Hi, the small job shops we sell to want to stop sending out their bending. They make cabinets, brackets and door panels from standard 1,250 x 2,500 mm sheet, and the big CNC machines are beyond their budget. I'd like us to offer a plain hydraulic CNC press brake, 200 a year. It should sell at about 42,000 euros, so it can't cost us more than 27,000 to build.

It has to bend 3 mm mild steel over the full 2,500 mm, with the angle the same from end to end within 1 degree, at eight bends a minute with the operator's handling included. Over the full length they need a flange at least 200 mm deep behind the bend, and sheets up to 1,800 mm wide must be able to go further back. With the tools open I want 70 mm clear between them. The control should set the sheet stop anywhere from 10 to 500 mm behind the bend. Customers own European punches with the 13 mm tang, 30 mm high, and those must fit. Count on dust and scale. It should survive a million bends at full force without a crack, and the ram must not drop if a pipe bursts.

It is delivered through a 2.5 m high door with a 4 t forklift, without its oil. On site there is 400 V three-phase, and the machine may draw 8 kW at most. Remember who we are: a plate fabrication and machining shop. Our one portal mill is always booked, and there's no money for moulds or dies made specially for this machine.

# The design

**What 3 mm over 2,500 mm asks for**

I start with the force. For 3 mm sheet I take a V eight times the thickness, 24 mm. With steel of 420 N/mm² the bend needs 1.42 x 420 x 3² x 2,500 / 24 = 559 kN. Two cylinders of 125 mm bore at 230 bar give 564 kN, which leaves nothing for a hard batch. With 135 mm they give 2 x 14,314 mm² x 23 N/mm² = 658 kN, and I rate the machine at 630 kN.

The pump has to stay within 8 kW, and close to the sheet, where a laser guard is muted, the ram may do 10 mm/s at most. 19.6 l/min would move it at 11.4 mm/s, so I take 16.2 l/min, which gives 9.5 mm/s. A single-stage pump delivering that at 230 bar needs 6.2 kW in the oil and 7.3 kW at its shaft, about 8.4 kW from the mains. A bought two-stage gear pump drops to 11.6 l/min above 140 bar. It needs 5.2 kW at most, so a 5.5 kW motor drives it. The price is 6.8 mm/s at high force.

Eight bends a minute allow 7.5 s each. Closing 75 mm at pump speed would alone take 7.9 s. So the ram falls by its own weight at about 70 mm/s, throttled, while a prefill valve on each cylinder draws oil from the tank. A 125 mm rod leaves a ring of only 2,042 mm² per cylinder, and the same pump then lifts the ram at 66 mm/s. The cycle is 1.1 s down, 2.5 s for the last 17 mm at the slow rate and 1.4 s up. That leaves 2.5 s for valves and hands.

The stroke is 120 mm. With a 134 mm punch and a 75 mm die the tools open 80 mm, and 40 mm remains below the die's top face.

**Two ends, one angle**

Two cylinders don't stay level by themselves. Proportional valves with a linear scale at each end would do it, but that is the expensive part of the machines our customers can't afford. I choose a torsion shaft across the back for levelling and a mechanical stop inside each cylinder for depth.

The shaft is a 140 mm tube with a 116 mm bore, with 285 mm levers set 1,600 mm apart. A solid bar of the same weight would be 78 mm thick and five times softer. Even so, 10 kN acting in opposite senses on the two links twists it by 0.8 mm at the lever ends. It levels the approach; the stops set the angle.

Each piston is hollow and lands on a nut on an M72x4 screw. A 1:40 worm gear turns the screw, and a cross shaft links both worms, so that one 0.18 kW motor drives them. The worm's lead angle is 4 degrees, so it holds without a brake. Opening a clamped coupling lets the fitter set one end against the other.

In a 24 mm V, one degree is 0.21 mm of depth. At 630 kN the bed, 35 mm thick and 795 mm high, sags up to 0.19 mm in bending and 0.07 mm in shear between the side plates. That alone uses up the tolerance. So each of the twelve punch holders sits under a wedge that rises 3 mm over its 155 mm length and shifts 15 mm either way, which gives ±0.29 mm for crowning. The ram bends as well; whether the wedges cover both still has to be worked out.

**An open throat that doesn't crack**

The frame is two C-shaped side plates of S355, 20 mm thick, joined by bed, tank and a cross tube. The throat is 250 mm deep. At 329 kN per side, the straight edge of a plain 20 mm plate carries 15 + 65 = 80 N/mm², and the corners multiply that. Making the whole plate 50 mm thick would cure it but add about 1.2 t, and the forklift limit goes. I weld a 15 mm doubler on each face round the throat and up the jaw, about 90 kg in all. The straight edge drops to about 53 N/mm², and with equal plates on both faces the load stays in the plate's middle. I estimate 127 N/mm² in the R90 corners.

The cylinders hang in front of the upper jaws, in line with the side plates. A 20 x 40 mm key takes the thrust: 329 kN on 10 x 190 mm is 173 N/mm², and C45 yields at about 305 N/mm². Six M20 screws hold each cylinder against its mount and take the tilting moment.

A tank on top of the side plates would put the valves at 2.57 m, too high for the door. So it lies between the plates and braces them, with the valve block on its top plate.

**If a pipe bursts**

A solenoid seat valve, shut without current, is flanged straight onto each cylinder's lower port, with no pipe between. The piston area is seven times the ring area, so full pressure above trapped oil would raise it to 1,600 bar. Each holding valve therefore relieves at 315 bar. Both stand open while the ram comes down, so each is ordered with a pipe-rupture valve in its block. Coming down takes 70 mm/s x 2,042 mm² = 8.6 l/min; the rupture valve shuts at 10 l/min, when the ram does 82 mm/s. The 315 bar relief leads round it, or it would trap the oil again.

**Guides, tools and sheet stop**

The ram runs on two milled ways with 2 mm PTFE liners and 0.05 mm play. Gibs and shims take up wear, and rubber wipers on top keep falling scale out. Spring-opened jaws clamp the 13 mm tang, and a lip catches a loosened punch. The die is a 75 mm square bar with seven V grooves on four sides.

For the sheet stop, one central ball screw would let a 1,790 mm beam yaw when a sheet hits one end. I use two screws of 10 mm lead, linked by a belt. A 0.55 kW motor moves them at 120 mm/s, and the fingers travel from 5 to 605 mm behind the bend.

**Making 200 a year round one portal mill**

The frame's plates are laser or plasma cut, welded and stress-relieved. The portal mill then cuts what must be true, mainly throats, ways, cylinder mounts, table and small pads for the gauge. It also squares the cylinder bodies and the die. Glands and worm housings are ductile iron from sand moulds, which need only patterns. Pistons, stop screws, worms and journals are turned. Covers and the cabinet are folded sheet. Pump, valves, seals, bearings, ball screws, rails, motors, controller and switchgear are bought.

Assembly begins with the painted, levelled frame. The torsion shaft goes in first, then the bench-tested cylinders, valves and pipes. The ram comes in from the front and is screwed up to the piston seats. Depth drive, pump set, gauge, cabinet and pendant follow, then oil, tools and covers.

**Check against the brief**

The model that follows doesn't have the front and side guards, the shipping skid or the back gauge's roofs yet; all three hold up its release.

- 3 mm over 2,500 mm: met, 630 kN rated against 559 kN; the hardest S235, at 510 N/mm², would need 679 kN, but takes 509 kN in the die's 32 mm V. Tools are exactly 2,500 mm long.
- 1 degree end to end: to be tested, with the wedges set by hand.
- Eight bends a minute: 5.0 s of machine time by calculation; to be tested.
- Flange depth: met, 250 mm for 200 mm. Sheet between the sides: met, 2,000 mm between the inner doublers for 1,800 mm.
- Tool opening: met, 80 mm for 70 mm. Sheet stop: met, 5 to 605 mm for 10 to 500 mm. Punch tang: met, drawn at 13 x 30 mm.
- Dust and scale: not met yet. The ram's ways and the piston rods have wipers, but the gauge's rails and ball screws lie open to falling scale. They need a folded sheet roof on each side; its fixing and its clearance from the moving posts still have to be worked out.
- A million full-force bends: to be tested. I estimate over two million at the throat. The seams under the cylinder mounts are ground smooth; left as welded, their estimate would fall to 1.2 million. The stop screw's thread has little fatigue reserve, about 35 of 40 N/mm².
- Burst pipe: to be tested on each machine. By calculation the rupture valves catch the falling ram at 82 mm/s.
- Door: not shown until the skid is drawn. The machine alone is 2.26 m high with the ram lowered, against 2.5 m; its top rises to 2.33 m in use.
- Forklift: not met yet. The pieces add up to nearly 3.6 t without oil, against my budget of 3.1 t, and a 4 t truck carries less if the machine's centre of mass lies far out on its forks. I put it about 0.3 m behind the bend line, 0.42 m from the covers' front, and a 4 t truck is rated at 0.5 m. The bed ends 10 mm above the floor, so the machine must ship on a skid that lets the forks in from the front; the door leaves 0.24 m for skid and lift. That skid still has to be worked out: the rear feet stand 1.42 m behind the covers' front, beyond the tips of 1.2 m forks, and it may weigh 0.4 t at most. The first machine must be weighed on it and held against the truck's load chart; if it's too much, the ram, whose plate alone weighs 0.55 t, must travel separately and be fitted on site.
- Supply: met, about 6.2 kW while pressing, or 7 kW with the gauge motor running too, against 8 kW.
- Cost: not costed; that must be done against the 27,000 euros before release. The torsion shaft, mechanical stops, small pump and local doublers serve it.
- Portal mill: not shown. Its hours for 200 machines must be added up; if they don't fit, cylinder bodies and dies must be milled elsewhere.
- Moulds and dies: no special dies, but I still have to ask you about paying for the casting patterns; if there's no money for them, the cast parts must be machined from solid.

Weak spots that stay open: the throat opens about half a millimetre at full force, which the depth setting must make up for, and full force on a short piece in the middle loads the ram's necks much harder. Their stress has to be calculated before release, and the force on short pieces limited if it's too high. The front has no light curtain or side guards, so it needs protection before anyone works at it. That must be a laser guard on the ram and interlocked side guards, which stop the closing stroke; the stopping distance has to be tested, and they add cost. Their brackets and their place in the safety circuit still have to be worked out. The pump already keeps the ram under the 10 mm/s that is allowed while the laser is muted.

design.py (build123d, millimetres) builds the pieces and their assembly, and ends with product, the parts list, where each made piece names the folder of its shop programs. Its other words: bodies: what moves as one, the first standing still; joins: how the copies of a body hold; joints: a tree, each at 0 in the pose drawn; stops: copies that meet at the end of a range; loops: pins that close a linkage; couples: gears, screws, belts and cables; followers: pushed along until they touch; order: each copy with the way it comes from, and how far; show: about six seconds of the product at work; yearly: how many are made in a year; spec: the ratings, loads, sizes and flows of such a product; drives: what moves each axis; tools: tool points with their payload; harnesses: wires and cables with their ends, holds and runs, cut to length; fills: oil, gas, sand, potting or vacuum in a vessel, not drawn. Part 1 of 9:

FILE: design.py
"""Hydraulic torsion-bar press brake, 630 kN x 2500 mm. x runs along the bend line, y = 0 lies on it, the operator stands at -y."""
import math
from functools import cache

from build123d import *


# ---- Ratings
LENGTH, FORCE, PRESSURE = 2500, 630000, 230
STROKE, OPEN_HEIGHT, THROAT, GAUGE_TRAVEL, DEPTH_TRAVEL = 120, 380, 250, 600, 110
RAM_RISE = 90
RAM_FALL = STROKE - RAM_RISE

# ---- Fits, on the diameter: running fits come off the shaft; bushes are r6 in H7, dowels m6 in holes reamed small, bearing seats k6
RUNNING_FIT, BUSH_FIT, DOWEL_FIT, BEARING_FIT = 0.05, 0.04, 0.02, 0.012

# ---- Cut edges of what is too large to tumble: plates are dressed by hand, and sheet is brushed in the flat, before the coat
EDGE_BREAK, SHEET_EDGE_BREAK = 0.4, 0.2

# ---- Frame
PLATE_FRONT, PLATE_BACK = -21, 14  # faces of bed and ram
TABLE_TOP, TABLE_T, TABLE_HALF, TABLE_SLOT_DROP, TABLE_BOLT_DROP, TABLE_CHAMFER = 855, 50, 80, 18, 27, 1.5
BED_HALF, BED_FOOT, BED_TOP, BED_CORNER = 1245, 10, TABLE_TOP - TABLE_T, 55
SIDE_X, SIDE_T = 1025, 20
SIDE_IN, SIDE_OUT = SIDE_X - SIDE_T / 2, SIDE_X + SIDE_T / 2
SIDE_FOOT, SIDE_TOP, SIDE_REAR, SIDE_CORNER = 15, 2030, 1350, 130
THROAT_LOW, THROAT_HIGH, THROAT_CORNER, JAW_FRONT = 775, 1212, 90, 95
FOOT_W, FOOT_L, FOOT_T, FOOT_CHAMFER, FOOT_SCREW_OUT, DISC_D, DISC_T = 80, 95, 50, 8, 35, 64, 10
FOOT_YS = (140, SIDE_REAR - FOOT_L / 2)
WAY_X, WAY_FRONT, WAY_L = (-75, 25), 65, 415  # across from the side plate's middle, outboard positive
WAY_SEAT_IN, WAY_SEAT_L, WAY_RELIEF, WAY_RELIEF_CORNER = -28, 240, 1, 10  # the way is welded along its seat only, so that its seams end clear of the jaw's neck
MOUNT_T = 30
DOUBLER_T, DOUBLER_REAR, DOUBLER_FOOT, DOUBLER_BEVEL, DOUBLER_COPE = 25, 275, 1630, 110, 10
# A doubler on each face makes the throat 50 thick, and keeps the load in the plate's middle
THROAT_DOUBLER_T, THROAT_STOCK = 15, 4
THROAT_EDGE = [(THROAT, THROAT_HIGH, THROAT_CORNER), (THROAT, THROAT_LOW, THROAT_CORNER), (PLATE_BACK, THROAT_LOW)]
THROAT_DOUBLER_RIM = [(PLATE_BACK, 690), (180, 620, 60), (310, 620, 60), (400, 720, 80), (330, 1280, 200)]
INNER_DOUBLER_KNEE, OUTER_DOUBLER_TIP = 1440, (135, 1800)
CROSS_Y, CROSS_Z, CROSS_W, CROSS_H, CROSS_WALL = 1060, 180, 80, 120, 3
SLING_HOLE, SLING_D = (215, 1880), 50
SPARE_HOLES = [(1274, 1900, 12), (1252, 1937, 8), (1144, 1530, 6), (1144, 1452, 6)]  # y, z, thread in the left plate
CABLE_HOLES, CABLE_HOLE_D, FRAME_EARTH = [(980, 1992), (960, 480), (1020, 275)], 40, (720, 600)  # y, z in the right plate

# ---- Ram, measured from its lower edge
RAM_Z = TABLE_TOP + OPEN_HEIGHT - RAM_RISE
RAM_END_H, RAM_WAIST, RAM_SHOULDER, RAM_NECK, RAM_FILLET = 155, (1178, 200), 385, 820, 120  # the neck and its radius lie behind the covers
RAM_H, RAM_ARCH, RAM_STEP, RAM_BAND = 1090, 60, 32, 72
RAM_EYE, RAM_EYE_D = (505, 1005), 42
RIB_HALF, RIB_W, RIB_Z, RIB_T = 882, 140, 90, 20
GUSSET_X, GUSSET_T, GUSSET_H, GUSSET_KNEE, GUSSET_TOE = 62, 20, 200, (50, 42, 20), 16  # on either side of each lug, clear of its pin
SLIDE_Z, SLIDE_H, SLIDE_IN, LINER_T, WAY_PLAY, KEEPER_T, KEEPER_OUT = 228, 300, -125, 2, 0.05, 28, -32
SLIDE_FACE, KEEPER_FACE, SLIDE_CHEEK = WAY_FRONT - LINER_T - WAY_PLAY, JAW_FRONT + LINER_T + WAY_PLAY, WAY_X[0] - LINER_T - WAY_PLAY
GIB_T, GIB_TAKE_UP, GIB_SCREW, GIB_SCREW_SEAT, KEEPER_SHIM_T = 8, 1, (10, 50, 7, 5), 4, 1  # the gib sets the side play, the shim the play fore and aft
GIB_BACK, GIB_ROOM = SLIDE_CHEEK - GIB_T, SLIDE_CHEEK - GIB_T - GIB_TAKE_UP
GIB_SCREWS = [((WAY_FRONT + JAW_FRONT) / 2, z) for z in (-76, 0, 76)]
KEEPER_BOLTS = [(-101, z) for z in (-114, -38, 38, 114)]
GREASE_X, GREASE_GROOVE = (WAY_X[0] + KEEPER_OUT) / 2, (6, 200)  # the keeper's nipple feeds both liners through the way
WAY_WIPER_W, WAY_WIPER_T, WAY_WIPER_LIP, WIPER_PLATE_T, WIPER_PLATE_GAP = 25, 4, 0.3, 2, 1.5
WIPER_SCREWS, KEEPER_WIPER_SCREWS = [(19, 57), (-40, 54), (-92, 82)], [(-64, 108), (-43, 108)]  # x, y; tapped in both ends, so that one block serves either side
SLIDE_BOLTS = [(-20, z) for z in (-35, 35)]
SWITCH_X, SWITCH_AXIS = SIDE_OUT + THROAT_DOUBLER_T, 33
DOG_X, DOG_BAR_W, DOG_BAR_T, DOG_BAR_H, DOG_T, DOG_L, DOG_FLOOR = SWITCH_X + SWITCH_AXIS, 25, 60, 280, 10, 100, 4
DOG_ZS, DOG_BAR_BOLTS, DOG_SCREW_Z = (-80, 60), (-20, 125), 10  # from the slide block's middle
SWITCH_Y, SWITCH_ZS, SWITCH_T, SWITCH_LIFT, SWITCH_HOLES = 115, (1300, 1558), 42, 3, [(10, -15), (70, 15)]

# ---- Tooling; Euro punch: tang 13 x 30, bend line 7 behind it
TANG_T, TANG_H, TANG_BACK, TANG_ROOT = 13, 30, -7, 0.6
TANG_FRONT = TANG_BACK - TANG_T
TANG_GROOVE, JAW_LIP = (8, 16.5, 3), (3.2, 2.8)  # groove: from, to, depth; the lip, height and reach, keeps a loosened punch from falling
CLAMPS, CLAMP_PITCH, CLAMP_W, CLAMP_SCREW_X = 12, 209, 155, 50
CLAMP_XS = [(k - (CLAMPS - 1) / 2) * CLAMP_PITCH for k in range(CLAMPS)]
HOLDER_BACK, HOLDER_DROP, HOLDER_WEB = 17, 91, (-44, 26)
WEDGE_H, WEDGE_RISE, WEDGE_SLOT, WEDGE_SCREW_SEAT = 20, 1.5, 30, TANG_FRONT + 8
CLAMP_PLATE_H, CLAMP_PLATE_T, CLAMP_PLATE_ZS, CLAMP_GRIP, CLAMP_BEVEL = 52, 15, (43, -52), 6, (7.5, 30)  # bevel: depth and angle
CLAMP_HEEL, CLAMP_TOE, CLAMP_RELIEF = 6, 9, 1  # the clamp plate bridges from its heel on the ram to its toe on the holder's web
WEB_GROOVE = (14, 20.8, 3)  # from, to, depth; a loosened holder hangs in it on the clamp plate's lip
JAW_STOP, JAW_STOP_Z, JAW_OPENING = (5, 9.5, 6, 30, 10), -55, 1  # thread and shoulder with their lengths, head; the jaw opens less than its lip reaches
JAW_SPRING, SPRING_SEAT = (14, 1.4, 4, 22), 3  # outside, wire, active coils, free length; it opens the jaw
PUNCHES, PUNCH_L, PUNCH_GAP, PUNCH_H = 3, 833, 0.5, 134.2
DIE, V_ANGLE, V_ROOT, V_SHOULDER = 75, 88, 1, 2
DIE_VS = [[(0, 24), (-27, 8)], [(0, 36)], [(-26, 12), (0, 16), (26, 10)], [(0, 32)]]  # place and width on top, front, bottom, back
DIE_TOP = TABLE_TOP + DIE
V_SLOPE = math.tan(math.radians(V_ANGLE / 2))
STRIP_L, STRIP_T, STRIP_LEGS = 2580, 1.5, (66, 32, 14)  # flats of the front leg, the rear leg and its return
LOCATOR_X, LOCATOR_ARM, LOCATOR_LEAN = 1100, 70, 40
KNOB_X = LOCATOR_X - LOCATOR_ARM * math.sin(math.radians(LOCATOR_LEAN))
LOCATOR_W, LOCATOR_ENDS, LOCATOR_T = 60, (-25, 90), 15
PAD_W, PAD_H, PAD_T, KNOB_D, KNOB_SCREW_L, KNOB_INSERT = 55, 70, 8, 60, 120, (14, 20)
SUPPORT_BOLT_XS = (-504, -435, 379, 479)  # slid by hand along the table's slot
SLOT_THROAT, SLOT_ROOM, SLOT_LIP, SLOT_FLOOR = 12, 19, 12, 20  # T-slot 12

# ---- Synchronizer
TORSION_Y, TORSION_Z, TORSION_D, TORSION_BORE, TORSION_HALF = 370, 1640, 140, 116, 910
JOURNAL_D, JOURNAL_COLLAR, JOURNAL_PLAY, TORSION_BUSH_D, BUSH_LEAD_IN = 70, 20, 0.08, 80, 1.5
HOUSING_H, HOUSING_W, HOUSING_BOLT, HOUSING_GRIP, HOUSING_PAD_T = 170, 148, (66, 54), 44, 20
HOUSING_DOWELS, HOUSING_DOWEL_D, HOUSING_DOWEL_L = [(-73, -28), (73, 28)], 12, 70
HOUSING_T = SIDE_IN - HOUSING_PAD_T - TORSION_HALF - JOURNAL_COLLAR - 5
LEVER_X, LEVER_L, LEVER_T, LEVER_BOSS, LEVER_BORE, EYE_R = 800, 285, 40, 100, TORSION_D + 0.1, 38
LINK_L, LINK_W, LINK_R, LINK_FORK, PIN_D, PIN_BUSH_D, LUG_BOLT = 290, 80, 35, 72, 35, 42, 43
FORK_PLAY = 1.8  # across each fork; it takes up the rolling tolerance of the lever's plate
LUG_HALF, LUG_SLOPE, PIN_HEAD, PIN_FLAT, PIN_KEEPER_T, PIN_SLOT_ROOT = 60, 55, 12, 13, 6, 0.5
LEVER_DROP = RAM_RISE - STROKE / 2  # the levers lie level at half stroke
LINK_Y = TORSION_Y - math.sqrt(LEVER_L**2 - LEVER_DROP**2)
LINK_TOP = TORSION_Z - LEVER_DROP
LUG_SHIM_T = 2  # chosen at each side to level the ram
LUG_H = LINK_TOP - LINK_L - (RAM_Z + RIB_Z + RIB_T + LUG_SHIM_T)
PIN_KEEPER_SCREWS = [(-15, -27), (15, -27)]

# ---- Cylinders, measured from the body's lower face
CYL_Z, CYL_HALF, CYL_H, BORE, ROD_D = 1665, JAW_FRONT, 365, 135, 125
GLAND_T, GLAND_D, GLAND_IN, GLAND_BOLT, RELIEF_D, CEILING = 25, 150, 35, 72, 141, 260
GLAND_HALF, GLAND_CORNER = CYL_HALF - 3, 15
CYL_BOLTS = [(x, z) for x in (-65, 65) for z in (70, 175, 330)]
KEY_Z, KEY_H, KEY_T, KEY_SCREW_X, HOIST_Z = 122, 40, 20, 60, 330
LOW_PORT, HIGH_PORT = (45, 44), (57, 245)  # y, z on the inboard face
SEAT_D, SEAT_W, SEAT_T, SEAT_H, SEAT_R, SEAT_SCREW_X = 170, 90, 15, 28, 125, 72  # flange and dome
SOCKET_RISE, LIFTING_TAP = 11, 40  # the hollow in the piston's end, and the thread in it
SEAT_Z = RAM_Z + RAM_SHOULDER
PISTON_Z = SEAT_Z + SEAT_H - SOCKET_RISE
PISTON_H, PISTON_HEAD, PISTON_FLOOR, PISTON_BORE = 273, 195, 68, 100
STOP_RING_D, STOP_RING_H, STOP_NUT_H, GUIDE_PIN_D, GUIDE_PIN_R, GUIDE_PIN_SEAT = 110, 35, 50, 6, 43, 32
STOP_RING_PITCH, STOP_RING_RELIEF, GUIDE_HOLE, RING_LOCK_Z, RING_LOCK_L = 2, 5, GUIDE_PIN_D + 0.5, PISTON_H - 12, 10
SPANNER_HOLE, SPANNER_R = 6, 46.5
STOP_D, STOP_PITCH, STOP_THREAD, STEM_D, NECK_D = 72, 4, (41, 186), 75, 32
STOP_RELIEF, STOP_RING_BORE = (66, 200, 3), STEM_D + 2  # the thread's relief: diameter, end, radius
THRUST_Z, THRUST_D, THRUST_H, THRUST_WASHER_T = 294, 110, 27, 8  # bearing 81215
THRUST_RING_T, COLLAR_T, COLLAR_ROOT, COLLAR_FILLET, COLLAR_WASHER_BORE = 8, 32, STEM_D + 1, 5, 90
COLLAR_TOP = THRUST_Z + THRUST_H + THRUST_RING_T + COLLAR_T
COLLAR_PLAY = 0.4  # the stop screw's end play; the piston pulls the screw down on its bearing, so it doesn't enter the bend's depth
# Seals and bands: bore, outside, lower edge on the piece that carries them, height
PISTON_SEAL, PISTON_BAND = (120, BORE, 207, 10), (132, BORE, 222, 15)
WIPER, ROD_SEAL, ROD_BAND, GLAND_SEAL = (ROD_D, 133, -23, 5), (ROD_D, 140, -14, 11), (ROD_D, 128, 4, 20), (145, GLAND_D, 27, 4)
STEM_SEAL, SEAL_SQUEEZE = (STEM_D, 85, 270, 8), 0.18
# The barrel's inside as (r, z): gland seat, lower port's relief, bore, upper port's relief, stem bore, bearing seat; cones lead the seals in
BARREL = [(GLAND_D / 2 + 1.5, 0), (GLAND_D / 2, 5), (GLAND_D / 2, GLAND_IN + 1), (RELIEF_D / 2, GLAND_IN + 1), (RELIEF_D / 2, GLAND_IN + 15), (BORE / 2, GLAND_IN + 21),
          (BORE / 2, CEILING - 30), (RELIEF_D / 2, CEILING - 30), (RELIEF_D / 2, CEILING), (STEM_D / 2, CEILING), (STEM_D / 2, THRUST_Z), (THRUST_D / 2, THRUST_Z),
          (THRUST_D / 2, CYL_H - 1), (THRUST_D / 2 + 1, CYL_H)]

# ---- Depth drive
MODULE, WHEEL_TEETH, WHEEL_W, WHEEL_HUB, WHEEL_BORE, WORM_D, WORM_L, BACKLASH = 2.5, 40, 20, 30, 25, 35, 50, 0.25
WORM_Y, WORM_Z, PRESSURE_ANGLE, ROOT_FLARE = (MODULE * WHEEL_TEETH + WORM_D) / 2, 410, 20, 0.08
WHEEL_KEY, SPROCKET_KEY = (8, 7, 25, 4, 3.3), (6, 6, 16, 3.5, 2.8)  # DIN 6885: width, height, length, depth in shaft and in hub
WORM_LEAD, WHEEL_WASHER = math.pi * MODULE, (8.4, 32, 0, 3)
WHEEL_LEAD = math.pi * WHEEL_TEETH * WORM_D
BOX_HALF, BOX_REAR, BOX_H, BOX_FLOOR, BOX_LID_T = 73, 110, 92, 18, 8  # the floor holds the stop screw down against the oil, 102 kN, close to its wall
BOX_DRUM, BOX_WAIST, BOX_ROOM, BOX_DRAFT, CAST_STOCK = 66, 12, 110, 1.5, 3
BOX_BOLTS = [(s * x, y) for s in (-1, 1) for x, y in ((55, -40), (62, 28))]
WORM_SHOULDER, WORM_NECK, WORM_FILLET, WORM_END, CROSS_SHAFT_D = 56, 26, 1, 160, 18
BEARING_BORE, BEARING_D, BEARING_W = 20, 47, 14  # bearing 6204
CAP_D, CAP_T, CAP_BOLT, ENCODER_FLANGE, SHAFT_SEAL = 72, 8, 21, 2, (CROSS_SHAFT_D, 30, -2, 7)
DEPTH_SWITCH, DEPTH_SWITCH_LEAD = ((-38, 92), 84, 38), (62, -66, 18)  # ends from the worm's axis, width, depth; where its cable enters
MUFF_L, MUFF_W, MUFF_H, MUFF_GAP, MUFF_BOLT = 64, 48, 20, 1, 16
CHAIN_X, CHAIN_PITCH, CHAIN_ROLLER, SPROCKET_TEETH = 922, 9.525, 6.35, (15, 30)  # chain 06B
DEPTH_MOTOR_Y, SPROCKET_KEY_Z, SPROCKET_SCREW_Z = 300, SIDE_X - CHAIN_X + 6, 9.5
WHEEL_KEYSEAT, SPROCKET_KEYSEAT = (WORM_Z + WHEEL_HUB / 2 - WHEEL_KEY[2], WORM_Z + WHEEL_HUB), [SPROCKET_KEY_Z + s * SPROCKET_KEY[2] / 2 for s in (-1, 1)]
DEPTH_MOTOR = (CHAIN_X - 8, DEPTH_MOTOR_Y, CYL_Z + WORM_Z)
GUARD_Z, GUARD_SCREWS = CYL_Z + CYL_H + BOX_H + BOX_LID_T, [(0, 70), (0, 95)]  # on the worm lids
MUFF_GUARD_X, MUFF_GUARD_Y, MUFF_GUARD_H = 820, (20, 108), 96
CHAIN_GUARD_X, CHAIN_GUARD_Y, GUARD_FOOT_SCREWS = (904, 947), (10, 360), [(964, 235), (964, 335)]

# ---- Cylinder covers
COVER_OUT, COVER_IN, COVER_FRONT, COVER_REAR = 135, 222, -120, 185
COVER_TOP, COVER_CREASE, COVER_FOOT, COVER_SKIRT, COVER_FACET = 2212, 1576, 1422, 1662, 14
COVER_SCREWS = [(x, z - CYL_Z) for x in (-75, 75) for z in (1712, 2008)]
SHEET_T = 1.5  # bent at an inside radius of one thickness
LONG_BEND = 4  # inside radius of the panels that go on the long brake
FOLD, LONG_FOLD = 2 * SHEET_T, LONG_BEND + SHEET_T

# ---- Tank and power unit
TANK_Y, TANK_W, TANK_Z, TANK_H, TANK_T, TANK_BEND, TANK_TOP_T = 690, 420, 1710, 252, 4, 5, 8
TANK_FRONT, TANK_REAR, DECK = TANK_Y - TANK_W / 2, TANK_Y + TANK_W / 2, TANK_Z + TANK_H + TANK_TOP_T
HATCH_X, HATCH, HATCH_RIM, LID_T, GASKET_T = 410, (460, 280), 30, 5, 2
LID_SCREWS = [(x, y) for x in (-246, -82, 82, 246) for y in (-156, 156)] + [(-246, 0), (246, 0)]
BAFFLE_X, BREATHER_X, DRAIN_X, LEVEL_X, LEVEL_ZS, LEVEL_GAUGE_T = 100, -350, -600, 580, (158, 234), 18
STREET_ELBOW, G1_GRIP = (38, 52), 15  # from its corner to the female and the male end; two take the strainer down to the tank's floor
DRAIN_BOSS_D, DRAIN_BOSS_H, DRAIN_HOLE = 40, 14, 30
FILL_X, FILL_Z, PREFILL_W, PREFILL_H, PREFILL_PORT = SIDE_X - CYL_HALF - 35, 1790, 70, 90, 20
PREFILL_BOLTS = [(y, z) for y in (-25, 25) for z in (-35, 35)]
HOLDING_BLOCK, HOLDING_COIL, HOLDING_BOLTS = (60, 50, 50), (36, 50), [(y, z) for y in (-14, 14) for z in (-22, 22)]  # height, width, depth; diameter, length
PUMP_Y, PUMP_Z, BELL_L, PUMP_L, PUMP_HALF, PUMP_PORT = 1090, TANK_Z + 132, 150, 130, 55, 76
PUMP_STAGE_L = 50  # the low-pressure stage, with the valve that unloads it
PUMP_X = BELL_L + PUMP_PORT
PUMP_SPIGOT, PUMP_BOLT, PUMP_FLANGE, PUMP_SHAFT = 82.55, 53.2, 14, 18  # SAE A
SHELF_X, SHELF_Y, SHELF_T = (-330, -40), (700, 1230), 15
MOTOR_SHELF_X, MOTOR_SHELF_Y = 740, 210
MAIN_PIPE, PIPE, PILOT, SUCTION = (20, 2.5, 50), (14, 2, 35), (8, 1.5, 24), (28, 2, 70)  # outside, wall, bend radius
RETURN_TUBE = (22, 2, 190)  # outside, wall, length
G14, G38, G1, UNF78 = 13.16, 16.66, 33.25, 22.23
O_CORD, O_RECESS, PORT_RING, STACK_RING, PREFILL_RING = 2, 1.5, 12, 8.5, 24  # O-rings: cord, depth of the recess, bores
ELBOW_H, PIPE_SEAT, FITTING_REACH = 22, 16, 38
TEE_Y, LIFT_PIPE_Z, FILL_LEAD = 170, 1820, 120
# IEC motors: axis height, body diameter and length, shaft diameter and length, key width and rise
IEC = {63: (63, 118, 190, 11, 23, 4, 1.5), 80: (80, 156, 245, 19, 40, 6, 2.5), 132: (132, 256, 390, 38, 80, 10, 3)}
IEC_FEET = {63: (100, 80, 40, 7, 8), 132: (216, 140, 89, 12, 16)}  # across, along, first hole, hole, thickness
B5_CIRCLE, B5_FLANGE, B14_CIRCLE = 265, 14, 100  # flanges of the pump motor and the gauge motor
PUMP_SET_SCREWS, PUMP_SET_SCREW_L = [(IEC[132][3] / 2, 55), (PUMP_SHAFT / 2, 108)], 16

# ---- Manifold, measured from the middle of its underside
MANIFOLD_Y, MANIFOLD_HALF, MANIFOLD_DEEP, MANIFOLD_H = 560, 95, 70, 110
MANIFOLD_PAD_X, MANIFOLD_PAD_Y, MANIFOLD_PAD_T = (-250, 110), (-75, 170), 20
MANIFOLD_BOLTS = [(85, 58), (85, -58), (-85, -58), (-85, 25)]
# ISO 4401 NG10 and NG6 subplates, measured from bolt F1; both lie along y
NG10_F1, NG6_F1 = (-17, 27), (36.1, -21.5)
NG10_BOLTS = [(NG10_F1[0] - v, NG10_F1[1] - u) for u in (0, 54) for v in (0, 46)]
NG10 = {port: (NG10_F1[0] - v, NG10_F1[1] - u) for port, u, v in (("P", 27, 6.3), ("A", 16.7, 21.4), ("B", 37.3, 21.4), ("T", 3.2, 32.5), ("T1", 50.8, 32.5))}
NG6_BOLTS = [(NG6_F1[0] + v, NG6_F1[1] + u) for u, v in ((0, 0), (40.5, -0.75), (40.5, 31.75), (0, 31))]
NG6 = {port: (NG6_F1[0] + v, NG6_F1[1] + u) for port, u, v in (("P", 21.5, 25.9), ("A", 12.7, 15.5), ("B", 30.2, 15.5), ("T", 21.5, 5.1))}
NG10_X, NG6_X, NG10_PORT, NG6_PORT, NG10_H, STACK = NG10_F1[0] - 23, NG6["A"][0], 11, 7.5, 80, (60, 40, 50)
RETURNS = [NG10["T"], NG10["T1"], NG6["T"]]
GALLERY_D, WORK_X, INLET_Y, CROSS_GALLERY_Y = 10, -35, 20, 52
LEVEL_P, LEVEL_A, LEVEL_B, LEVEL_T = 74, 54, 88, 38
RELIEF_X, RELIEF_Z, RELIEF_T = -41, 58, 45
RELIEF_BOLTS = [(RELIEF_X + x, RELIEF_Z + z) for x in (-21, 21) for z in (-35, 35)]
RELIEF_PORTS, LIFT_X = [(NG10["P"][0], LEVEL_P), (NG10["T"][0], LEVEL_T)], NG6["P"][0]
CAVITY_NOSE, CAVITY_DEPTHS, PORT_DEPTH = 15.87, (14, 24, 33), 13  # cartridge cavity 10: thread, side port, nose
MANIFOLD_Z, PUMP_PIPE_X = DECK + MANIFOLD_PAD_T, 350
PUMP_OUTLET = (PUMP_X + PIPE_SEAT, PUMP_Y, PUMP_Z + PUMP_HALF + ELBOW_H)
FEED_Y = MANIFOLD_Y - MANIFOLD_DEEP - ELBOW_H - PIPE_SEAT
FEEDS = {"press": ((WORK_X, LEVEL_B), 310, (TEE_Y, CYL_Z + HIGH_PORT[1] - PREFILL_PORT)),  # port (x, z), y of the drop, tee (y, z)
         "pilot": ((0, LEVEL_A), 275, (TEE_Y, CYL_Z + HIGH_PORT[1] + PREFILL_PORT)),
         "lift": ((LIFT_X, LEVEL_A), 370, (LOW_PORT[0], LIFT_PIPE_Z))}
PIPE_CLAMP, PIPE_CLAMP_SCREW, PIPE_CLAMP_GAP, PIPE_CLAMP_YS = (42, 30, 16.5), 13, 0.3, {"press": 258, "lift": 226, "pilot": 226}  # DIN 3015: length, width, half height
PIPE_BRACKET_T, PIPE_BRACKET_Z, PIPE_BRACKET_NECK = 6, (1795, 1955), (290, 1915)
PIPE_LUG, PIPE_LUG_T, PIPE_LUG_BOLTS = (50, 110), 10, [(TANK_FRONT - 30, z) for z in (1820, 1880)]

# ---- Back gauge
GAUGE_AT, GAUGE_NEAR, FINGER_REACH, FINGER_X = 80, 5, 295, 400
BEAM_Y = GAUGE_AT + FINGER_REACH
RAIL_Y, RAIL_L, RAIL_Z, SCREW_Z = GAUGE_NEAR + FINGER_REACH + GAUGE_TRAVEL / 2, 800, 700, 610
RAIL_HOLES = [60 * k for k in range(-6, 7)]  # rail 25
RAIL_BED_L, RAIL_BED_Z, RAIL_BED_T, RAIL_BAR_T, RAIL_BAR_H, RAIL_BAR_L = 900, (-60, 125), 15, 26, 40, 850
RAIL_BED_BOLTS = [(y, z) for y in (-385, 0, 385) for z in (52, -45)]
RAIL_PAD, RAIL_PAD_T, RAIL_PAD_STOCK, RAIL_BED_WINDOW = 50, 20, 5, ((35, 300), (-35, 55), 25)  # the stock takes up what the weldment strays
THIN_RAIL_PAD, *RAIL_PADS = [(RAIL_Y + y, SCREW_Z + z) for y, z in RAIL_BED_BOLTS]  # the first lies on the throat doubler
BED_FACE = SIDE_IN - RAIL_PAD_T - RAIL_BED_T
SUPPORT_H, SUPPORT_EAR, RAIL_H, RAIL_GRIP, BLOCK_H = 34, 16, 22, 13, 36  # BK 20 from its axis; rail 25
RAIL_FOOT, SCREW_X = BED_FACE - RAIL_BAR_T, BED_FACE - SUPPORT_H
CARRIAGE_FACE, CARRIAGE_T, CARRIAGE_HALF, BLOCK_Y = RAIL_FOOT - BLOCK_H, 16, 90, 48
BLOCK_HOLES = [(y, z) for y in (-22.5, 22.5) for z in (-28.5, 28.5)]  # flange block 25
SCREW_HALF, SCREW_D, SCREW_LEAD, NUT_BOSS, NUT_FLANGE = 410, 25, 10, 30, 10
NUT_HOLES = [(25.5 * math.sin(math.radians(a)), 25.5 * math.cos(math.radians(a))) for a in (-45, 0, 45, 135, 180, 225)]  # ball nut 25
NUT_D, NUT_HOUSING_HALF, NUT_HOUSING_BOLTS = 40, 36, [(y, z) for y in (-20, 4) for z in (-27, 27)]
BK_L, BF_L, SUPPORT_BOLT, BK_ROWS, BF_ROW = 35, 26, 35, (8, 27), 13
SENSOR_Z, SENSOR_BOLT, SENSOR_HALF, SENSOR_T = -46, 10, 18, 18
SENSOR_FACE, SENSOR_SLOT = 8, 2  # the active face; the slots' play each way
SENSOR_Y = GAUGE_TRAVEL / 2 + NUT_BOSS + SENSOR_FACE / 2  # the nut housing's edge reaches the face at the end of the travel, and covers it before the buffer
SUPPORT_BOLTS = [(y, z) for y in (-SCREW_HALF - BF_ROW, *(SCREW_HALF + row for row in BK_ROWS)) for z in (-SUPPORT_BOLT, SUPPORT_BOLT)]
SENSOR_BOLTS = [(s * SENSOR_Y + y, SENSOR_Z) for s in (-1, 1) for y in (-SENSOR_BOLT, SENSOR_BOLT)]
CARRIAGE_BOLTS = [(s * BLOCK_Y + y, RAIL_Z - SCREW_Z + z) for s in (-1, 1) for y, z in BLOCK_HOLES]
BUFFER_Y = RAIL_L / 2 + 12
POST_X, POST_D, POST_L, SLEEVE_Z, SLEEVE_H, SLEEVE_FLOOR, HEIGHT_RANGE = CARRIAGE_FACE - CARRIAGE_T - 44, 40, 196, 600, 225, 25, (-20, 50)
SLEEVE_BOLTS = [(y, z) for y in (-33, 33) for z in (54, 104)]
BEAM_HALF, BEAM_W, BEAM_H, FINGER_BLOCK_W, FINGER_BLOCK_T, FINGER_W, FINGER_T = 895, 70, 45, 70, 30, 40, 18
BEAM_TOP, POST_SCREW_SEAT = DIE_TOP + 1 - FINGER_BLOCK_T, 33
BEAM_BUSH_D, BEAM_BUSH_BORE, BEAM_BUSH_FLANGE, BEAM_FLOAT = 18, 12.5, (26, 3), 3  # the beam is fast on the right post, and slides so far each way on the left
BEAM_BUSH_L = BEAM_H - POST_SCREW_SEAT + RUNNING_FIT
BEAM_SLOTS = [(BEAM_BUSH_FLANGE[0] + 2, POST_SCREW_SEAT), (BEAM_BUSH_D, BEAM_H)]  # width, depth
BEAM_HOLLOW, BEAM_WEB = ((-820, 820), (-25, 25), 20), 29  # milled out from below between the posts, which lightens the axis
FINGER_SCREWS = (-45, -75)
FINGER_STOPS, FINGER_STOP_Y, FINGER_STOP_SEAT, HEIGHT_SCREW_TOP, POST_STOP_Z = (-825, 0, 825), 22, 15, 160, 200
FINGER_BLOCK_FRONT, FINGER_STEP, FINGER_RELIEF, TENON_H, TENON_GAP = -90, (50, 9), 2, 10, 18.2
SLEEVE_HALF, SLEEVE_FRONT, SLEEVE_CHAMFER, SLEEVE_JOURNAL, HEIGHT_SCREW_D, HEIGHT_COLLAR = 46, -30, 4, 14, 16, SLEEVE_FLOOR + 8
POST_STOP = (8, 20, 5.5, 4)  # ISO 4028: thread, length, the dog's diameter and length
HANDWHEEL_PLAY, HANDWHEEL_SCREW_Z, HEIGHT_SCREW_FOOT = 0.1, -8, -56
POST_NUT_D, POST_NUT_H, POST_BORE, POST_GROOVE, HANDWHEEL_FLAT, HANDWHEEL_FLAT_ENDS, END_PLAY = 26, 30, (18, 135), (POST_STOP[2] + 0.2, 4), 6, (-44, -2), 0.05
POST_GROOVE_ENDS = [SLEEVE_Z + POST_STOP_Z - BEAM_TOP + BEAM_H - rise + s * POST_STOP[2] / 2 for rise, s in zip(HEIGHT_RANGE[::-1], (-1, 1))]
PULLEY_TEETH, BELT_PITCH, BELT_W, BELT_T, TRACK, PULLEY_HUB = (24, 48), 5, 15, 2.2, 19, 12  # 5M
SCREW_JOURNAL, SCREW_END, PULLEY_KEY = (20, 53), (17, 108), (5, 5, 32, 3, 2.3)  # diameter and reach from the shoulder; DIN 6885
PULLEY_Y, PULLEY_KEY_Z = RAIL_Y + SCREW_HALF + SCREW_JOURNAL[1], SCREW_HALF + (SCREW_JOURNAL[1] + SCREW_END[1]) / 2
GAUGE_MOTOR, MOTOR_PLATE_T, MOTOR_PLATE_X, MOTOR_PLATE_TOP = (760, PULLEY_Y - 12, 400), 10, 645, 587
LINK_BELT_Y, IDLER_D, IDLER_W = PULLEY_Y + PULLEY_HUB + 1.5 * TRACK, 40, 22
IDLER_X, IDLER_Z, IDLER_SLOT, IDLER_EAR = 840, 586, 20, (50, 632)  # the slot takes up 13 mm of belt; the ear's width and top
BELT_COVER_Y, BELT_COVER_Z, BELT_PAN_Z = (GAUGE_MOTOR[1] + MOTOR_PLATE_T, 1140), 665, 525
# A belt links both height screws, so that either handwheel lifts both posts; measured from the sleeve's underside
HEIGHT_PULLEY_TEETH, HEIGHT_BELT_Z, HANDWHEEL_Z = 36, -HANDWHEEL_PLAY - PULLEY_HUB - TRACK / 2, -HANDWHEEL_PLAY - PULLEY_HUB - TRACK - 1
HEIGHT_IDLER, HEIGHT_IDLER_SLOT = (-80, 29, HEIGHT_BELT_Z + LINK_BELT_Y - BELT_COVER_Y[0]), (10, 42)
IDLER_BRACKET_T, IDLER_BRACKET_Y, IDLER_BRACKET_TOP, IDLER_BRACKET_SCREWS = 4, (-40, 58), 92, [(-28, 79), (28, 79)]
BELT_COVER_SCREWS = [(y, z) for z in (BELT_COVER_Z + 18, BELT_PAN_Z - 18) for y in (1080, 1120)]  # y, z; the pan's in the left plate only
PULLEY_GUARD_X, PULLEY_GUARD_Z, PULLEY_GUARD_SCREWS = 690, 335, [(660, 548), (674, 490), (674, 370), (740, 319), (950, 319)]

# ---- Pendant
PIVOT, ARM_L, ARM_TURN, ARM_SWING = (1190, 333, 1950), 810, -78.5, (0, 100)
ARM_H, ARM_W, ARM_WALL, ARM_CORNER, SOCKET_WALL, SOCKET_PLAY, SOCKET_DEPTH = 70, 50, 4, 6, 6, 0.2, 46
ARM_START, ELBOW_BACK, ELBOW_DOWN, ELBOW_SEAT, DROP_END = 50, 78, 69, 40, 232
SOCKET_H, SOCKET_W = ARM_H + 2 * SOCKET_WALL, ARM_W + 2 * SOCKET_WALL
PIVOT_D, BRACKET_T, CABLE_BORE, SWING_PIN_R, ARM_SCREW, ELBOW_SCREW, SPIGOT_SCREWS = 40, 50, 28, 29, 16, 56, (15, 45)
PIVOT_SEAT, PIVOT_THREAD, SWING_GROOVE, BRACKET_PLATE_T, CABLE_WAY, ELBOW_CHAMFER = 26, (35, 1.5, 12), (6.2, 7), 20, 36, 2.5
ARM_BUSH, ARM_WASHER, DRAG_SCREW = (44, 20), (50, 1), (8, 22, 5, 2)  # outside and length; thread, length and nylon tip of the screws that brake both swivels
BRACKET_TOP, PIVOT_SHOULDER = -SOCKET_H / 2 - ARM_WASHER[1], -BRACKET_T - ARM_WASHER[1] - 0.1
SPIGOT_D, SPIGOT_FLANGE = ARM_W - 2 * ARM_WALL - 0.4, (70, 10)
KNUCKLE_SCREW, SWING_PIN_SEAT, SWING_PIN_OUT = 25, 10, 6
ELBOW_SCREWS = [spot for u in (-ARM_SCREW, ARM_SCREW) for spot in ((-ELBOW_SCREW, u), (u, -ELBOW_SCREW))]
BRACKET_BOLTS = [(y, z) for y in (-45, 45) for z in (-115, -15)]
COLLAR_D, COLLAR_H, COLLAR_DOME, COLLAR_SHOULDER, COLLAR_FOOT, COLLAR_GROOVES, PENDANT_DROP = 114, 75, 16, 62, 16, (28, 50), 324
COLLAR_DRAG_Z = COLLAR_SHOULDER - 4.5
PENDANT_TURN, PENDANT_TILT, PENDANT_AHEAD, PENDANT_SWING = -66, 15, 58, (-30, 120)
PENDANT_HALF, PENDANT_H, BEZEL_T, PANEL_T, WINDOW_HALF, WINDOW_Z = 163, 448, 15, 2, 135, (-409, -52)
PENDANT_BOX_HALF, PENDANT_DEEP, BEZEL_CHAMFER, CHIN_CHEEK = 124, 118, 3, 30
PENDANT_SCREWS = [(x, z) for x in (-144, 144) for z in (-30, -224, -418)]
COLLAR_SCREWS = [(x, PENDANT_AHEAD + y) for x in (-43, 43) for y in (-16, 16)]
CHIN_SCREWS = [(x, y) for x in (-108, 108) for y in (45, 90)]
CHIN_H, CHIN_GAP, CHIN_BRIDGE, HANDLE_AT, HANDLE_D, HANDLE_GRIP = 102, 102, 22, (36, -78), 14, 20
HANDLE_PATH, HANDLE_RADII = [(-CHIN_GAP, 0), (28 - CHIN_GAP, 0), (0, -26), (CHIN_GAP - 28, 0), (CHIN_GAP, 0)], (40, 160, 40)
CONTROLLER, CONTROLLER_BODY, CONTROLLER_Z = (212, 154), (186, 128), -140
PLUG_XS = (-75, -35, 25, 75)  # under the controller
CONTROLLER_SCREWS = [(x, z) for x in (-99, 99) for z in (-70, 70)]
BUTTON_XS, BUTTON_ZS, BUTTON_HOLE = (-93, -31, 31, 93), (-284, -360), 22.5  # 22 hole
BUTTONS = {name: [(BUTTON_XS[column], BUTTON_ZS[row]) for column, row in spots] for name, spots in
           {"Power lamp": [(0, 0)], "Key switch": [(1, 0), (0, 1)], "Start button": [(2, 0)], "Stop button": [(3, 0)], "Emergency stop": [(3, 1)]}.items()}
DISPLAY_X, DISPLAY_Z, LEGEND_T = (-76, -6), (-13, 52), 1

# ---- Cabinet and rear gate
CABINET_Y, CABINET_Z, CABINET_W, CABINET_H, CABINET_D, DOOR_D, DOOR_GAP, LIP = 860, 1180, 600, 900, 220, 32, 3, 20
DOOR_FACE, CABINET_SEAM, LOCK_REACH = CABINET_D + DOOR_GAP + DOOR_D, CABINET_D + DOOR_GAP / 2, DOOR_D + DOOR_GAP + SHEET_T
DOOR_SEAL_T, LOCK_WELL, LOCK_RAMP = 4, (17, 10), (7, 2)  # the cam's ramp, width and rise, draws the door in and squeezes the foam by a quarter
PLATE_W, PLATE_H, PLATE_T, PLATE_STAND, BOARD_STAND, LOCK_CAM_T = 540, 840, 2.5, 15, 10, 3
PLATE_FACE = SHEET_T + PLATE_STAND + PLATE_T
PLATE_BOLTS = [(x, y) for x in (-250, 250) for y in (-400, 400)]
TERMINAL_ROW, DEVICE_ROW, DUCT_ROW, RISER_X, TERMINAL_W, WIRE_ENTRY = 310, 112, 225, 245, 27, 35
COLUMNS = [(k - 8.5) * TERMINAL_W for k in range(17)]  # of terminal blocks
DUCT_SLOTS = COLUMNS[1:]
DIN_RAILS = {"Terminal rail": (520, [(0, TERMINAL_ROW), (0, -TERMINAL_ROW)]), "Device rail": (260, [(-89, y) for y in (-DEVICE_ROW, DEVICE_ROW)])}
DIN_RAIL_END = 10  # from a rail's screw
DUCTS, DUCT_W, DUCT_H, DUCT_SLOT, DUCT_END, DUCT_LEVELS = [(0, y) for y in (DUCT_ROW, 0, -DUCT_ROW)], 40, 60, 13, 32, (20, 42)
RISERS, DUCT_L, RISER_L = [(-RISER_X, 0)], 2 * RISER_X - DUCT_W - 6, 2 * DUCT_ROW + DUCT_W
CROSS_DUCTS, CROSS_DUCT_L = [(COLUMNS[11], y) for y in (-DUCT_ROW / 2, DUCT_ROW / 2)], DUCT_ROW - DUCT_W - 6
INVERTER_AT, INVERTER, INVERTER_SCREW = (162, -DEVICE_ROW), (80, 120, 135, 8), 68
PLATE_SCREWS = [spot for s in (-1, 1) for spot in [
    *[(x + s * (length / 2 - DIN_RAIL_END), y) for length, spots in DIN_RAILS.values() for x, y in spots], *[(s * (DUCT_L / 2 - DUCT_END), y) for _, y in DUCTS],
    *[(x, y + s * (length / 2 - DUCT_END)) for length, spots in ((RISER_L, RISERS), (CROSS_DUCT_L, CROSS_DUCTS)) for x, y in spots],
    (INVERTER_AT[0], INVERTER_AT[1] + s * INVERTER_SCREW)]]
TERMINALS = {  # row (roof or floor), column, nets; a word after a stroke keeps a net's branch apart
    "depth limits": (1, 0, "DEEP DEEP0 SHALLOW SHALLOW0"),
    "top switch": (1, 1, "+24V2 TOP"), "slow switch": (1, 2, "+24V2 MUTE"), "pendant 1": (1, 3, "+24V1 0V SAFE PE/pendant"), "pendant 2": (1, 4, "S11 ES1 S21 ES2"),
    "pendant 3": (1, 5, "S33 START DOWN UP"), "pendant 4": (1, 6, "TOP MUTE NEAR FAR"), "counters": (1, 7, "XA XB YA YB"),
    "pendant 5": (1, 8, "PRESS LIFT FALL SLOW"), "pendant 6": (1, 9, "FWD REV DEEP SHALLOW"),
    "interlock": (1, 10, "ES1 GS1 ES2 GS2"), "depth encoder": (1, 11, "+24V2 0V YA YB"),
    "press valve": (1, 12, "Y1 RET"), "lift valve": (1, 13, "Y2 0V/2"), "approach valve": (1, 14, "Y3 0V/3"),
    "left holding valve": (1, 14, "Y4 0V/1"), "right holding valve": (1, 13, "Y4 0V/1"),
    "depth motor": (1, 15, "U2 V2 W2 PE/motors"), "pump motor": (1, 16, "U1 V1 W1 PE/motors"),
    "mains": (-1, 1, "R S T PE"), "earth 1": (-1, 2, "PE PE/motors PE/inverter PE/supply"), "earth 2": (-1, 3, "PE PE/control PE/pendant"), "earth 3": (-1, 16, "PE"),
    "gauge encoder": (-1, 11, "+24V2 0V XA XB"), "near sensor": (-1, 12, "+24V2 0V NEAR"), "far sensor": (-1, 13, "+24V2 0V FAR"), "gauge motor": (-1, 15, "U3 V3 W3 PE/gauge")}
FIRST_WAY = {"left holding valve": 2, "right holding valve": 2}  # these take the second pair of ways in their blocks
BLOCK_SPOTS = list(dict.fromkeys((row, column) for row, column, _ in TERMINALS.values()))
SWITCHGEAR = {  # width, height, depth, terminals in a row, places
    "Main breaker": (54, 84, 75, 3, [(-186, -DEVICE_ROW)]), "Pump breaker": (45, 90, 95, 3, [(-133, -DEVICE_ROW)]),
    "Axis breaker": (54, 84, 75, 3, [(-80, -DEVICE_ROW)]), "Control breaker": (36, 84, 75, 2, [(17, -DEVICE_ROW)]), "Depth breaker": (45, 90, 95, 3, [(-27, -DEVICE_ROW)]),
    "Power supply": (54, 125, 115, 4, [(-190, DEVICE_ROW)]), "Safety relay": (35, 100, 115, 6, [(-140, DEVICE_ROW)]), "Pedal relay": (22.5, 100, 115, 6, [(-110, DEVICE_ROW)]),
    "Pump contactor": (45, 80, 92, 5, [(-74, DEVICE_ROW)]), "Depth contactor": (45, 80, 92, 6, [(-28, DEVICE_ROW), (18, DEVICE_ROW)]),
    "Fuse block": (41, 58, 60, 5, [(COLUMNS[9], -TERMINAL_ROW)]),
    "Terminal block": (TERMINAL_W - 0.2, 58, 60, 4, [(COLUMNS[column], row * TERMINAL_ROW) for row, column in BLOCK_SPOTS])}
BOARD_AT, BOARD, BOARD_T, BOARD_CORNER, BOARD_HOLES = (150, DEVICE_ROW), (100, 80), 1.6, 2, [(x, y) for x in (-45, 45) for y in (-35, 35)]
BOARD_INPUTS, BOARD_OUTPUTS, BOARD_TERMINALS = "SAFE2 0V FALL LIFT CHECK PRESS", "0V/1 Y4 RET Y1 Y2 0V/2 FUSED Y3 0V/3", [(-12.5, 33), (3.5, -33)]
SOLENOIDS = [("Y1", "RET", 35), ("Y2", "0V/2", 35), ("Y3", "0V/3", 30), ("Y4", "0V/1", 2 * 14)]  # feed, return, watts
GLANDS = {  # thread, bore, the terminal blocks whose cables pass
    "Signal gland": (16, 6.4, "top switch, slow switch, interlock, depth encoder, press valve, lift valve, approach valve, earth 2, gauge encoder, near sensor, "
                              "far sensor, depth limits, left holding valve, right holding valve"),
    "Motor gland": (20, 9.8, "depth motor, pump motor, gauge motor"), "Mains gland": (25, 11.6, "mains"), "Pendant gland": (25, 16, "pendant 4")}
GLAND_ZS, PEDAL_AT, PEDAL_THREAD, ISOLATOR_AT, LOCK_X = (54, 84, 114, 144), (-50, 70), 20, (180, 150), -255
VENTS, VENT_HOLE, VENT_Z = [(-1, -330), (1, 330)], 92, 120  # wall, height
CABINET_STUD, DOOR_STUD, PENDANT_STUD = (-350, 130), (215, 260), (70, 130)  # earth studs
HINGE_HALF, HINGE_T, HINGE_HOLE, HINGE_SPAN, CABINET_HINGES = 25, 8, 17, 15, (-320, 320)
GATE_Z, GATE_H, GATE_D, GATE_GAP, GATE_HINGES, GATE_HANDLE_X = 1075, 1300, 25, 10, (-480, 0, 480), -935
GATE_TUBE, GATE_TUBE_WALL, GATE_STILE_X, GATE_RAIL_Z = 20, 2, 960, 610  # the frame inside the gate
GATE_BUFFERS = [(SIDE_REAR - GATE_D - 12, GATE_Z + z) for z in (-480, 480)]
SKIRT_Z, SKIRT_H, SKIRT_D = 282, 270, 40  # fixed under the gate, down to 147 above the floor
SKIRT_SCREWS = [(SIDE_REAR - 24, SKIRT_Z + z) for z in (-95, 95)]
GATE_HANDLE_HALF, GATE_SLOT, GATE_SLOTS = 60, (20, 215), (60, 310, 30, 4)  # the slots' pitches and counts
INTERLOCK_Y, INTERLOCK_T, INTERLOCK_HALF, INTERLOCK_SCREW = SIDE_REAR - GATE_D - 23, 30, 48, 35
MAGNET_W, MAGNET_T, MAGNET_SLOT, INTERLOCK_SPACER_T = 24, GATE_D - SHEET_T, 2.5, 15  # the slots' play each way
INTERLOCK_X = INTERLOCK_SPACER_T - SIDE_IN
MAGNET_X = INTERLOCK_X + INTERLOCK_T / 2

# ---- Cable ties
BRIDGE_L, BRIDGE_W, BRIDGE_H, BRIDGE_WALL = 40, 15, 20, 2
TRUNK_Y, GAUGE_LINE_Z, ENCODER_LEAD, SWITCH_LEAD = TANK_REAR - 15, 490, (0, 33, 26), (21, 98, 0)
HOLDING_LEAD = (0, HOLDING_BLOCK[1] / 2 + 36, (HOLDING_BLOCK[2] + HOLDING_COIL[0]) / 2 + 16)

# ---- Standard parts
PITCH = {3: 0.5, 4: 0.7, 5: 0.8, 6: 1, 8: 1.25, 10: 1.5, 12: 1.75, 16: 2, 20: 2.5, G14: 1.337, G38: 1.337, G1: 2.309, UNF78: 1.814}
CORE = {3: 2.5, 4: 3.3, 5: 4.2, 6: 5, 8: 6.8, 10: 8.5, 12: 10.2, 16: 14, 20: 17.5, G14: 11.8, G38: 15.25, G1: 30.75, UNF78: 20.5}  # tap drills
CLEAR = {3: 3.4, 4: 4.5, 5: 5.5, 6: 6.6, 8: 9, 10: 11, 12: 13.5, 16: 17.5, 20: 22}
CAP_HEAD = {3: (5.5, 2.5), 4: (7, 3), 5: (8.5, 4), 6: (10, 5), 8: (13, 6), 10: (16, 8), 12: (18, 10), 16: (24, 14), 20: (30, 17)}  # head, key
HEX = {5: (8, 3.5, 4.7), 6: (10, 4, 5.2), 8: (13, 5.3, 6.8), 10: (16, 6.4, 8.4), 12: (18, 7.5, 10.8), 16: (24, 10, 14.8), 20: (30, 12.5, 18)}  # flats, head, nut
CLINCH_HOLE, HUB_SCREW_L = 6.4, 8  # M5
WASHER = {6: (6.4, 12, 1.6), 8: (8.4, 16, 1.6), 10: (10.5, 20, 2)}
TOOTHED_WASHER = {6: (6.4, 11, 0.7), 8: (8.4, 15, 0.8)}
SUNK = {  # depths of the counterbores
    "Slide screw": 16, "Dog bar screw": 15, "Gland screw": 11, "Manifold screw": 15, "Main valve screw": 50, "Relief valve screw": 10, "Prefill screw": 12,
    "Pipe clamp screw": 8, "Rail bed screw": 10, "Support screw": 9, "Carriage screw": 8.5, "Sleeve screw": 17, "Finger screw": 10,
    "Holding valve screw": 6.5, "Leaf screw": 5.5, "Interlock screw": 20, "Lifting screw": 16.5, "Seat screw": 8}

X, Y, Z, O = Vector(1, 0, 0), Vector(0, 1, 0), Vector(0, 0, 1), (0, 0, 0)
SIDES = (-1, 1)
CUT = Mode.SUBTRACT


# ======== Features, used inside BuildPart

def facing(at, way, across=None):
    """A place whose z points along way."""
    return Plane(at, x_dir=across, z_dir=way).location


def both(half):
    return (-half, half)


def corners(u, v=None):
    return [(a, b) for a in both(u) for b in both(v or u)]


def bolt_circle(d, count=4, start=45):
    return [(d / 2 * math.cos(math.radians(start + 360 * k / count)), d / 2 * math.sin(math.radians(start + 360 * k / count))) for k in range(count)]


def oblong(us, vs, r=0):
    return [(us[0], vs[0], r), (us[1], vs[0], r), (us[1], vs[1], r), (us[0], vs[1], r)]


def symmetric(half):
    """An outline from its right half."""
    return half + [(-u, *rest) for u, *rest in reversed(half) if u]


def at_x(x, spots):
    return [(x, y, z) for y, z in spots]


def at_y(y, spots):
    return [(x, y, z) for x, z in spots]


def at_z(z, spots):
    return [(x, y, z) for x, y in spots]


def rounded_path(points, radii, closed):
    """Straight lines through points, with an arc at each corner that has a radius."""
    ends, arcs = [], []
    for k, (p, r) in enumerate(zip(points, radii)):
        if not r:
            ends.append((p, p))
            arcs.append([])
            continue
        back, on = (points[k - 1] - p).normalized(), (points[(k + 1) % len(points)] - p).normalized()
        half = math.acos(back.dot(on)) / 2
        ends.append((p + back * (r / math.tan(half)), p + on * (r / math.tan(half))))
        arcs.append([Edge.make_three_point_arc(ends[k][0], p + (back + on).normalized() * (r / math.sin(half) - r), ends[k][1])])
    edges = []
    for k in range(len(points) - (not closed)):
        a, b = ends[k][1], ends[(k + 1) % len(points)][0]
        edges += arcs[k] + ([Edge.make_line(a, b)] if (b - a).length > 1e-6 else [])
    return Wire(edges)


def outline(spots):
    """A sketch from corners (u, v) or (u, v, radius)."""
    return Face(rounded_path([Vector(*s[:2]) for s in spots], [s[2] if len(s) > 2 else 0 for s in spots], True))


def prism(plane, spots, span, mode=Mode.ADD):
    extrude(plane.offset(span[0]) * outline(spots), span[1] - span[0], dir=plane.z_dir, mode=mode)


def along_x(spots, span, mode=Mode.ADD):
    """Extrudes a (y, z) outline."""
    prism(Plane.YZ, spots, span, mode)


def along_y(spots, span, mode=Mode.ADD):
    """Extrudes an (x, z) outline."""
    prism(Plane.XZ, spots, (-span[1], -span[0]), mode)


def along_z(spots, span, mode=Mode.ADD):
    """Extrudes an (x, y) outline."""
    prism(Plane.XY, spots, span, mode)


def block(xs, ys, zs, mode=Mode.ADD):
    along_z(oblong(xs, ys), sorted(zs), mode)


def turned(profile, mode=Mode.ADD):
    """Revolves an (r, z) outline about z."""
    revolve(Plane.XZ * outline(profile), Axis.Z, mode=mode)


def stepped(start, steps, mode=Mode.ADD, bore=0):
    """A shaft or bore along z from start; each step is (diameter, z of its end)."""
    profile, z = [(bore / 2, start)], start
    for d, end in steps:
        profile += [(d / 2, z), (d / 2, end)]
        z = end
    turned(profile + [(bore / 2, z)], mode)


def ring(bore, d, z, height, mode=Mode.ADD):
    stepped(z, [(d, z + height)], mode, bore)


def bosses(points, way, d, length, mode=Mode.ADD):
    with Locations(*[facing(p, way) for p in points]):
        Cylinder(d / 2, length, align=(Align.CENTER, Align.CENTER, Align.MIN), mode=mode)


def drill(points, way, d, depth):
    bosses(points, way, d, depth, CUT)


def gallery(mouth, way, d, depth, point=118):
    """A passage that ends in the drill's point."""
    tip = depth + d / 2 / math.tan(math.radians(point / 2))
    revolve(facing(mouth, way) * (Plane.XZ * outline([(0, 0), (d / 2, 0), (d / 2, depth), (0, tip)])), Axis(mouth, way), mode=CUT)


def tap(points, way, d, depth):
    """Blind tapped holes; the core hole runs two pitches on."""
    drill(points, way, CORE[d], depth + 2 * PITCH[d])
    drill(points, way, d, depth)


def counterbore(points, way, d, depth, sunk):
    """Clearance holes for socket cap screws."""
    drill(points, way, CLEAR[d], depth)
    drill(points, way, CAP_HEAD[d][0] + (1 if d < 12 else 2), sunk)


def round_edges(rims):
    """The edges (diameter, z) about z."""
    return [edge for edge in edges().filter_by(GeomType.CIRCLE) for d, z in rims if abs(2 * edge.radius - d) < 0.15 and (edge.arc_center - Z * z).length < 0.01]


def lead_in(size, *rims):
    chamfer(round_edges(rims), size)


def edges_at(points):
    return [edges().sort_by_distance(point).first for point in points]


def break_edges(axis, free=lambda at: True):
    """Chamfers the free edges of a plate's two faces; free picks an edge by its middle."""
    sides = faces().sort_by(axis)
    chamfer([edge for side in (sides.first, sides.last) for edge in side.edges() if free(edge @ 0.5)], EDGE_BREAK)


def keyseat(key, shaft_d, span):
    """The seat of a parallel key in the +x side of a shaft along z."""
    along_x(oblong(both(key[0] / 2), span, key[0] / 2), (shaft_d / 2 - key[3], shaft_d), CUT)


def recesses(points, way, bore):
    """For O-rings on a face."""
    drill(points, way, bore + 2 * O_CORD + 0.2, O_RECESS)


def hexagon(at, way, flats, length, mode=Mode.ADD):
    prism(Plane(at, z_dir=way), bolt_circle(flats / math.cos(math.pi / 6), 6, 0), (0, length), mode)


def t_slot(plane, span):
    """T-slot 12, sunk toward the plane's -v."""
    prism(plane, symmetric([(SLOT_THROAT / 2, 0), (SLOT_THROAT / 2, -SLOT_LIP), (SLOT_ROOM / 2, -SLOT_LIP), (SLOT_ROOM / 2, -SLOT_FLOOR)]), span, CUT)


def box_tube(w, h, wall, r, span):
    along_z(oblong(both(w / 2), both(h / 2), r), span)
    along_z(oblong(both(w / 2 - wall), both(h / 2 - wall), r - wall), span, CUT)
